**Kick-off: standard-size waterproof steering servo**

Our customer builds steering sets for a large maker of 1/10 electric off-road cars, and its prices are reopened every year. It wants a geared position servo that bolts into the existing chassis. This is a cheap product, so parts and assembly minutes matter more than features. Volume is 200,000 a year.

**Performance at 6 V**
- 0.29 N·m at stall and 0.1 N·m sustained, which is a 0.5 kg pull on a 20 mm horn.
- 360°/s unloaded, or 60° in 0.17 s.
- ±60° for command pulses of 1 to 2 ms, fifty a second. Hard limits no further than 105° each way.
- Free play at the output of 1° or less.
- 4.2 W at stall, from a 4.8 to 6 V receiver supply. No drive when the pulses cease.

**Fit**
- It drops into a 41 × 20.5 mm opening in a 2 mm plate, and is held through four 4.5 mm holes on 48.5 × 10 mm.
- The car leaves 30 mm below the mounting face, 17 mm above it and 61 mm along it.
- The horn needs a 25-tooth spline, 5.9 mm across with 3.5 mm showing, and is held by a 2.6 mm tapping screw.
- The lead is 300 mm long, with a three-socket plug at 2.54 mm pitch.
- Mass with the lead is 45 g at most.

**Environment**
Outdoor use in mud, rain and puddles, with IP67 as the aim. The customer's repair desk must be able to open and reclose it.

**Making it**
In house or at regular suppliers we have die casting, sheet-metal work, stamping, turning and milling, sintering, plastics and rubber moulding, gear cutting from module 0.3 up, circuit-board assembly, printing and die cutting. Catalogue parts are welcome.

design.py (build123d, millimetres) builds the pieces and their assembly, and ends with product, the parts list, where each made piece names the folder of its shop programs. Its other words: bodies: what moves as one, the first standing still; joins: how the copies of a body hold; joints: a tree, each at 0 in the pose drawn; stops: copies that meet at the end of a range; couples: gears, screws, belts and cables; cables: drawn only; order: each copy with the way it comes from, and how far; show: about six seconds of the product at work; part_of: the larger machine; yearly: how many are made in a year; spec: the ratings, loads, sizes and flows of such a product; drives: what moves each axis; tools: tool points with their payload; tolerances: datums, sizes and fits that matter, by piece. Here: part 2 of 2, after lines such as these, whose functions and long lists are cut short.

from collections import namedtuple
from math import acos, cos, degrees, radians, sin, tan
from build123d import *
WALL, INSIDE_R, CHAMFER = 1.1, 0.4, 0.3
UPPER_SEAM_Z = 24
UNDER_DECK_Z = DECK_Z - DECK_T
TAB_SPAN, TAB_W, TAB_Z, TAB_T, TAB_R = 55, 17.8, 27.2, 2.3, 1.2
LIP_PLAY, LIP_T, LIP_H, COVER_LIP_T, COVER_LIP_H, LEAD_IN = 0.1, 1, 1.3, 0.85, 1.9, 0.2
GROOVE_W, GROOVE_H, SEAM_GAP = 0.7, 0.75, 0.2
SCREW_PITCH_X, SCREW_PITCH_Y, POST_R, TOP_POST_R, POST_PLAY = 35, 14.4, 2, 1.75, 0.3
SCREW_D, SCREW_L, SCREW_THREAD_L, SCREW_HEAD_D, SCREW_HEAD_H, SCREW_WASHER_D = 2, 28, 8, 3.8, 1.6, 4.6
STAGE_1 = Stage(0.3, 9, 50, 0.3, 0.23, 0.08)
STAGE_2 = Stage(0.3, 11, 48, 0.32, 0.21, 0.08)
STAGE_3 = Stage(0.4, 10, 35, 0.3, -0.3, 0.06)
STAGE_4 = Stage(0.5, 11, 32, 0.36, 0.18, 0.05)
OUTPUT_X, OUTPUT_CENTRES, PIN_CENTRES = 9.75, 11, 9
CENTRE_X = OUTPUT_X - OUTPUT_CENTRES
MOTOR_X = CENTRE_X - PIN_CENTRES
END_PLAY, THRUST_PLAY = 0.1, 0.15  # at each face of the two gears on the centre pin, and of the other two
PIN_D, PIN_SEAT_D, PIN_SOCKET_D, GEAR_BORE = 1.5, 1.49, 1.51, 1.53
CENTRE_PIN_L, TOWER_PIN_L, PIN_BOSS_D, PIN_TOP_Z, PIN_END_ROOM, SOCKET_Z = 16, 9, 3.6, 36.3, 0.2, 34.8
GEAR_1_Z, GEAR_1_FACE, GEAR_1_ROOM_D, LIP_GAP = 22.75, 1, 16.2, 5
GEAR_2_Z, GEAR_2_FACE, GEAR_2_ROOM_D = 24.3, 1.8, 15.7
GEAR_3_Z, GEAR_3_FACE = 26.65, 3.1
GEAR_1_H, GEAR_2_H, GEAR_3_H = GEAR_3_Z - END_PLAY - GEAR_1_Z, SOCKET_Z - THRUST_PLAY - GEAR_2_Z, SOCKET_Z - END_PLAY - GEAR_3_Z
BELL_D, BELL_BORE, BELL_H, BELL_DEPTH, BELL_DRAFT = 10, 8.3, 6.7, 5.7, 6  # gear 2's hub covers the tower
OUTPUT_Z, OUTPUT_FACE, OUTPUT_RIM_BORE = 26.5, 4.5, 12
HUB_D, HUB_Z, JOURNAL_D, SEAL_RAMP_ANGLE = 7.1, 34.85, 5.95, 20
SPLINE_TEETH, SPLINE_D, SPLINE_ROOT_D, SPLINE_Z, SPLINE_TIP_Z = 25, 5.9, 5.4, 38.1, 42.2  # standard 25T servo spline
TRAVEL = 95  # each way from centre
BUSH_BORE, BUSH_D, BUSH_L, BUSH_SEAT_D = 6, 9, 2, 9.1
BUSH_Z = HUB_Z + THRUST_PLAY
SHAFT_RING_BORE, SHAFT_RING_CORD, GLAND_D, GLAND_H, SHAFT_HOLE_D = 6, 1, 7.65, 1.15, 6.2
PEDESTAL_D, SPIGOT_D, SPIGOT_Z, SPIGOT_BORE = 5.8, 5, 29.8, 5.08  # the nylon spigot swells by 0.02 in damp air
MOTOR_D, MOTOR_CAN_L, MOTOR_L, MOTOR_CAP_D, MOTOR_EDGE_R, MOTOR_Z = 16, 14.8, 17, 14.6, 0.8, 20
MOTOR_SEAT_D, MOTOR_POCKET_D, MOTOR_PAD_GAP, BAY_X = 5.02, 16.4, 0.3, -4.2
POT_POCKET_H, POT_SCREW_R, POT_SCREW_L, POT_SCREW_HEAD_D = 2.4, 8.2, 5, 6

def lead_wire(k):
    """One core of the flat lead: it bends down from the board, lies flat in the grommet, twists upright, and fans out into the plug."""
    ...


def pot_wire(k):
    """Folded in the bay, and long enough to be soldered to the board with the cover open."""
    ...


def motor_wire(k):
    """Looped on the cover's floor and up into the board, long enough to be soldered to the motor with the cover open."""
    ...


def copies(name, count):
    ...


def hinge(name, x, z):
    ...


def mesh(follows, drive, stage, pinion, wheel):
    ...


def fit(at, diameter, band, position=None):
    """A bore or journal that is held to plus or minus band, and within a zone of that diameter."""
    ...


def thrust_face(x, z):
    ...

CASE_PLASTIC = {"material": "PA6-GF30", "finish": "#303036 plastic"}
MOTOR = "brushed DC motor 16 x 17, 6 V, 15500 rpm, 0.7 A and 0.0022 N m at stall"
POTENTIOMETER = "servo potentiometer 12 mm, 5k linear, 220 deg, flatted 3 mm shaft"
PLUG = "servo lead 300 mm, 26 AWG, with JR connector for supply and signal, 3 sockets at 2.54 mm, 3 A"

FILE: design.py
ABOVE, BELOW = [0, 0, 1], [0, 0, -1]

product = {
    "name": "Standard waterproof RC servo, 3 kg cm",
    "yearly": 200000,
    "part_of": "radio-controlled car",
    "pieces": {
        "Top case": {"folder": "top_case", **CASE_PLASTIC},
        "Middle case": {"folder": "middle_case", **CASE_PLASTIC},
        "Bottom cover": {"folder": "bottom_cover", **CASE_PLASTIC},
        "Output gear": {"folder": "output_gear", "material": "acetal (POM)", "finish": "white plastic"},
        "Third gear": {"folder": "gear_3", "material": "PA6-GF30", "finish": "white plastic"},  # filled: its rows bear 45 and 42 MPa at stall, its acetal mates 35 and 39
        "Second gear": {"folder": "gear_2", "material": "acetal (POM)", "finish": "white plastic"},
        "First gear": {"folder": "gear_1", "material": "acetal (POM)", "finish": "white plastic"},
        "Motor pinion": {"folder": "motor_pinion", "material": "brass C360", "finish": "brass"},
        "Seam gasket": {"folder": "seam_gasket", "material": "silicone", "finish": "black rubber"},
        "Grommet": {"folder": "grommet", "material": "rubber NBR", "finish": "black rubber"},
        "Control board": {"folder": "control_board", "material": "FR4", "finish": "green plastic"},
        "Label": {"folder": "label", "material": "PET", "finish": "#a4c6f4 plastic"},
        "Motor": {"bought": MOTOR, "material": "steel", "finish": "zinc steel", "grams": 12.7},
        "Motor shaft": {"bought": MOTOR, "material": "steel", "finish": "steel", "grams": 0.3},
        "Potentiometer": {"bought": POTENTIOMETER, "material": "steel", "finish": "zinc steel", "grams": 1.5},
        "Potentiometer shaft": {"bought": POTENTIOMETER, "material": "brass", "finish": "nickel", "grams": 0.7},
        "Potentiometer screw": {"bought": "washer-head tapping screw 2 x 5", "material": "steel", "finish": "zinc steel", "grams": 0.25,
                                "threads": [{"male": True, "d": SCREW_D, "pitch": -0.6, "from": [0, 0, 0], "to": [0, 0, -POT_SCREW_L]}]},
        "Centre pin": {"bought": "hardened dowel pin 1.5 m6 x 16, steel, ISO 8734", "material": "hardened steel, 60 HRC", "finish": "ground steel", "grams": 0.22},
        "Tower pin": {"bought": "hardened dowel pin 1.5 m6 x 9, steel", "material": "hardened steel, 60 HRC", "finish": "ground steel", "grams": 0.12},
        "Output bush": {"bought": "sintered bronze bush 6 x 9 x 2", "material": "sintered bronze SINT-A50, oil-soaked", "finish": "bronze, brass-coloured", "grams": 0.45},
        "Shaft O-ring": {"bought": "ORING 6x1", "material": "rubber NBR"},
        "Screw O-ring": {"bought": "ORING 1.9x0.6", "material": "rubber NBR"},
        "Case screw": {"bought": "washer-head tapping screw 2 x 28, head 4.6, plain shank", "material": "stainless steel 304", "finish": "stainless steel", "grams": 0.8,
                       "threads": [{"male": True, "d": SCREW_D, "pitch": -0.6, "from": [0, 0, SCREW_THREAD_L - SCREW_L], "to": [0, 0, -SCREW_L]}]},
        "Plug housing": {"bought": PLUG, "material": "PBT", "finish": "#303036 plastic", "grams": 0.25},
        "Plug contact": {"bought": PLUG, "material": "phosphor bronze", "finish": "tin", "grams": 0.08},
    },
    "bodies": {
        "case": ["Middle case-1"],
        "output": ["Output gear-1", "Potentiometer shaft-1"],
        "third gear": ["Third gear-1"],
        "second gear": ["Second gear-1"],
        "first gear": ["First gear-1"],
        "rotor": ["Motor shaft-1", "Motor pinion-1"],
    },
    # Bush and potentiometer shaft bear on crush ribs; the board is bonded with neutral silicone, which also beds the lead's cores
    "joins": [
        ["Centre pin-1", "Middle case-1", "press"],
        ["Tower pin-1", "Middle case-1", "press"],
        ["Potentiometer shaft-1", "Output gear-1", "press"],
        ["Output bush-1", "Top case-1", "press"],
        ["Motor pinion-1", "Motor shaft-1", "press"],
        ["Motor-1", "Middle case-1", "glue"],
        ["Control board-1", "Bottom cover-1", "glue"],
        ["Label-1", "Top case-1", "glue"],
    ],
    "joints": [
        {**hinge("output", OUTPUT_X, BUSH_Z), "range": [-TRAVEL, TRAVEL]},
        hinge("third gear", CENTRE_X, GEAR_3_Z),
        hinge("second gear", MOTOR_X, GEAR_2_Z + BELL_H),
        hinge("first gear", CENTRE_X, GEAR_1_Z),
        hinge("rotor", MOTOR_X, MOTOR_Z),
    ],
    "stops": [{"joint": "output", "at": end, "between": ["Output gear-1", "Top case-1"]} for end in (-TRAVEL, TRAVEL)],
    # The motor drives; the train is counted back from the output, where the drive is rated
    "couples": [
        mesh("third gear", "output", STAGE_4, "Third gear-1", "Output gear-1"),
        mesh("second gear", "third gear", STAGE_3, "Second gear-1", "Third gear-1"),
        mesh("first gear", "second gear", STAGE_2, "First gear-1", "Second gear-1"),
        mesh("rotor", "first gear", STAGE_1, "Motor pinion-1", "First gear-1"),
    ],
    # 247:1, greased, at 60% efficiency, less the seal's drag and the loss in lead and bridge: 0.30 N m at stall and 0.17 s for 60 degrees on 6 V
    "drives": [{"joint": "output", "by": ["Motor-1", "Motor shaft-1"], "rated": 0.1, "peak": 0.3, "speed": 360, "brake": False}],
    # The payload pulls sideways on a 20 mm horn, which is not sold with the servo, rather than resting on the spline
    "tools": [{"on": "Output gear-1", "at": [OUTPUT_X, 0, SPLINE_TIP_Z], "payload_kg": 0.5}],
    # Supply: 4.8 to 6 V from the receiver, 0.7 A at stall, on the red and brown cores (26 AWG) to J1.
    # Logic: 3.3 V, 10 mA, from the regulator U2. Command: 1 to 2 ms pulses at 50 Hz on the orange core to J1, then to the controller U1.
    # Motor: bridge Q1 to Q4 (4 A), from J3 by two wires (28 AWG). Potentiometer: across the 3.3 V, 0.7 mA, from J2 by three wires to U1's converter.
    # There is no brake, fuse or stop button: U1 halves the drive in a long stall and opens the bridge when the pulses cease.
    "cables": [*map(lead_wire, range(3)), *map(pot_wire, range(3)), *map(motor_wire, range(2))],
    # The lead is bonded in its grommet and soldered to the board before these go into the cover, and the screw rings ride on their screws
    "order": [
        {"put": ["Middle case-1"]},
        {"put": ["Tower pin-1"], "from": ABOVE, "travel": 10},
        {"put": ["First gear-1"], "path": [[0, 0, UPPER_SEAM_Z + LIP_H + END_PLAY - GEAR_1_Z], [0, -25, 0]]},
        {"put": ["Centre pin-1"], "from": ABOVE, "travel": 18},
        {"group": "motor", "steps": [{"put": ["Motor-1", "Motor shaft-1"]}, {"put": ["Motor pinion-1"], "from": ABOVE, "travel": 6}]},
        {"put": ["@motor"], "from": BELOW, "travel": 28},
        {"put": ["Potentiometer-1", "Potentiometer shaft-1"], "from": BELOW, "travel": 35},
        {"put": ["Potentiometer screw-1"], "from": BELOW, "travel": 22},
        # Both pins, the spigot, all teeth, the spline and the shaft ring get 0.3 g of plastic-safe silicone grease; the rated torque needs it
        {"put": ["Second gear-1"], "from": ABOVE, "travel": 15},
        {"put": ["Output gear-1"], "from": ABOVE, "travel": 12},
        {"put": ["Third gear-1"], "from": ABOVE, "travel": 18},
        {"put": ["Seam gasket-1"], "from": ABOVE, "travel": 22},
        {"group": "top", "steps": [{"put": ["Top case-1"]}, {"put": ["Shaft O-ring-1"], "from": BELOW, "travel": 16},
                                   {"put": ["Output bush-1"], "from": BELOW, "travel": 16}]},
        {"put": ["@top"], "from": ABOVE, "travel": 22},
        {"group": "bottom", "steps": [{"put": ["Bottom cover-1"]}, {"put": ["Grommet-1"], "from": ABOVE, "travel": 8},
                                      {"put": ["Control board-1"], "from": ABOVE, "travel": 5}, {"put": ["Seam gasket-2"], "from": ABOVE, "travel": 6}]},
        {"put": ["@bottom"], "from": BELOW, "travel": 10},
        {"put": copies("Screw O-ring", 4), "from": BELOW, "travel": 5},
        {"put": copies("Case screw", 4), "from": BELOW, "travel": 32},
        {"put": ["Label-1"], "from": ABOVE, "travel": 8},
        {"put": ["Plug housing-1", *copies("Plug contact", 3)], "from": [0, 1, 0], "travel": 10},
    ],
    "show": [
        {"move": {"output": 60}, "seconds": 1},
        {"move": {"output": -60}, "seconds": 1.5},
        {"move": {"output": 90}, "seconds": 1.5},
        {"move": {"output": -90}, "seconds": 1.5},
        {"move": {"output": 0}, "seconds": 1},
    ],
    # Each case's seats are ground core pins in one insert, cut steel-safe and corrected after first shots: the gear centres hold 0.03
    "tolerances": {
        "Middle case": {"general": "ISO 2768-f", "datums": [[SCREW_PITCH_X / 2 - TOP_POST_R + LEAD_IN, SCREW_PITCH_Y / 2, UPPER_SEAM_Z + SEAM_GAP], [CENTRE_X + PIN_SEAT_D / 2, 0, UNDER_DECK_Z]],
                        "features": [fit([CENTRE_X, 0, UNDER_DECK_Z], PIN_SEAT_D, 0.01), fit([MOTOR_X, 0, PIN_TOP_Z - TOWER_PIN_L + 1], PIN_SEAT_D, 0.01, 0.06),
                                     fit([MOTOR_X, 0, MOTOR_Z + 2 * CHAMFER], MOTOR_SEAT_D, 0.015, 0.06), fit([OUTPUT_X, 0, SPIGOT_Z - 1], SPIGOT_D, 0.015, 0.06),
                                     thrust_face(CENTRE_X + PIN_D, GEAR_1_Z - END_PLAY), thrust_face(MOTOR_X + PIN_D, GEAR_2_Z + BELL_DEPTH - THRUST_PLAY),
                                     thrust_face(OUTPUT_X + (PEDESTAL_D + SPIGOT_D) / 4, OUTPUT_Z - THRUST_PLAY)]},
        "Top case": {"general": "ISO 2768-f", "datums": [[SCREW_PITCH_X / 2 - TOP_POST_R + LEAD_IN, SCREW_PITCH_Y / 2, UPPER_SEAM_Z + SEAM_GAP], [CENTRE_X + PIN_SOCKET_D / 2, 0, PIN_TOP_Z - 0.5]],
                     "features": [fit([CENTRE_X, 0, PIN_TOP_Z - 0.5], PIN_SOCKET_D, 0.01), fit([MOTOR_X, 0, PIN_TOP_Z - 0.5], PIN_SOCKET_D, 0.01, 0.06),
                                  fit([OUTPUT_X, 0, BUSH_Z + 1], BUSH_SEAT_D, 0.02, 0.06), fit([OUTPUT_X, 0, BUSH_Z + BUSH_L + GLAND_H / 2], GLAND_D, 0.02, 0.06),
                                  thrust_face(CENTRE_X - PIN_BOSS_D / 3, SOCKET_Z), thrust_face(MOTOR_X - PIN_BOSS_D / 3, SOCKET_Z),
                                  thrust_face(OUTPUT_X + (BUSH_D + GLAND_D) / 4, BUSH_Z + BUSH_L)]},
        **{name: {"features": [fit([0, 0, height - 1], GEAR_BORE, 0.01), thrust_face(PIN_D * 0.7, height)]}
           for name, height in (("First gear", GEAR_1_H), ("Second gear", GEAR_2_H), ("Third gear", GEAR_3_H))},
        "Output gear": {"features": [{**fit([0, 0, BUSH_Z + BUSH_L - OUTPUT_Z], JOURNAL_D, 0.015), "ra": 0.4}, fit([0, 0, 1], SPIGOT_BORE, 0.015),
                                     thrust_face((HUB_D + JOURNAL_D) / 4, HUB_Z - OUTPUT_Z)]},
    },
    "spec": {
        "size": [TAB_SPAN, None, SPLINE_TIP_Z],
        "grams": 40,
        "volts": 6,
        "watts": 4.2,  # at stall
        "loads": [{"joint": "output", "newton_metres": 0.29}],
        "ip": 67,
        "use": "vehicle, outdoor, wet",
    },
}
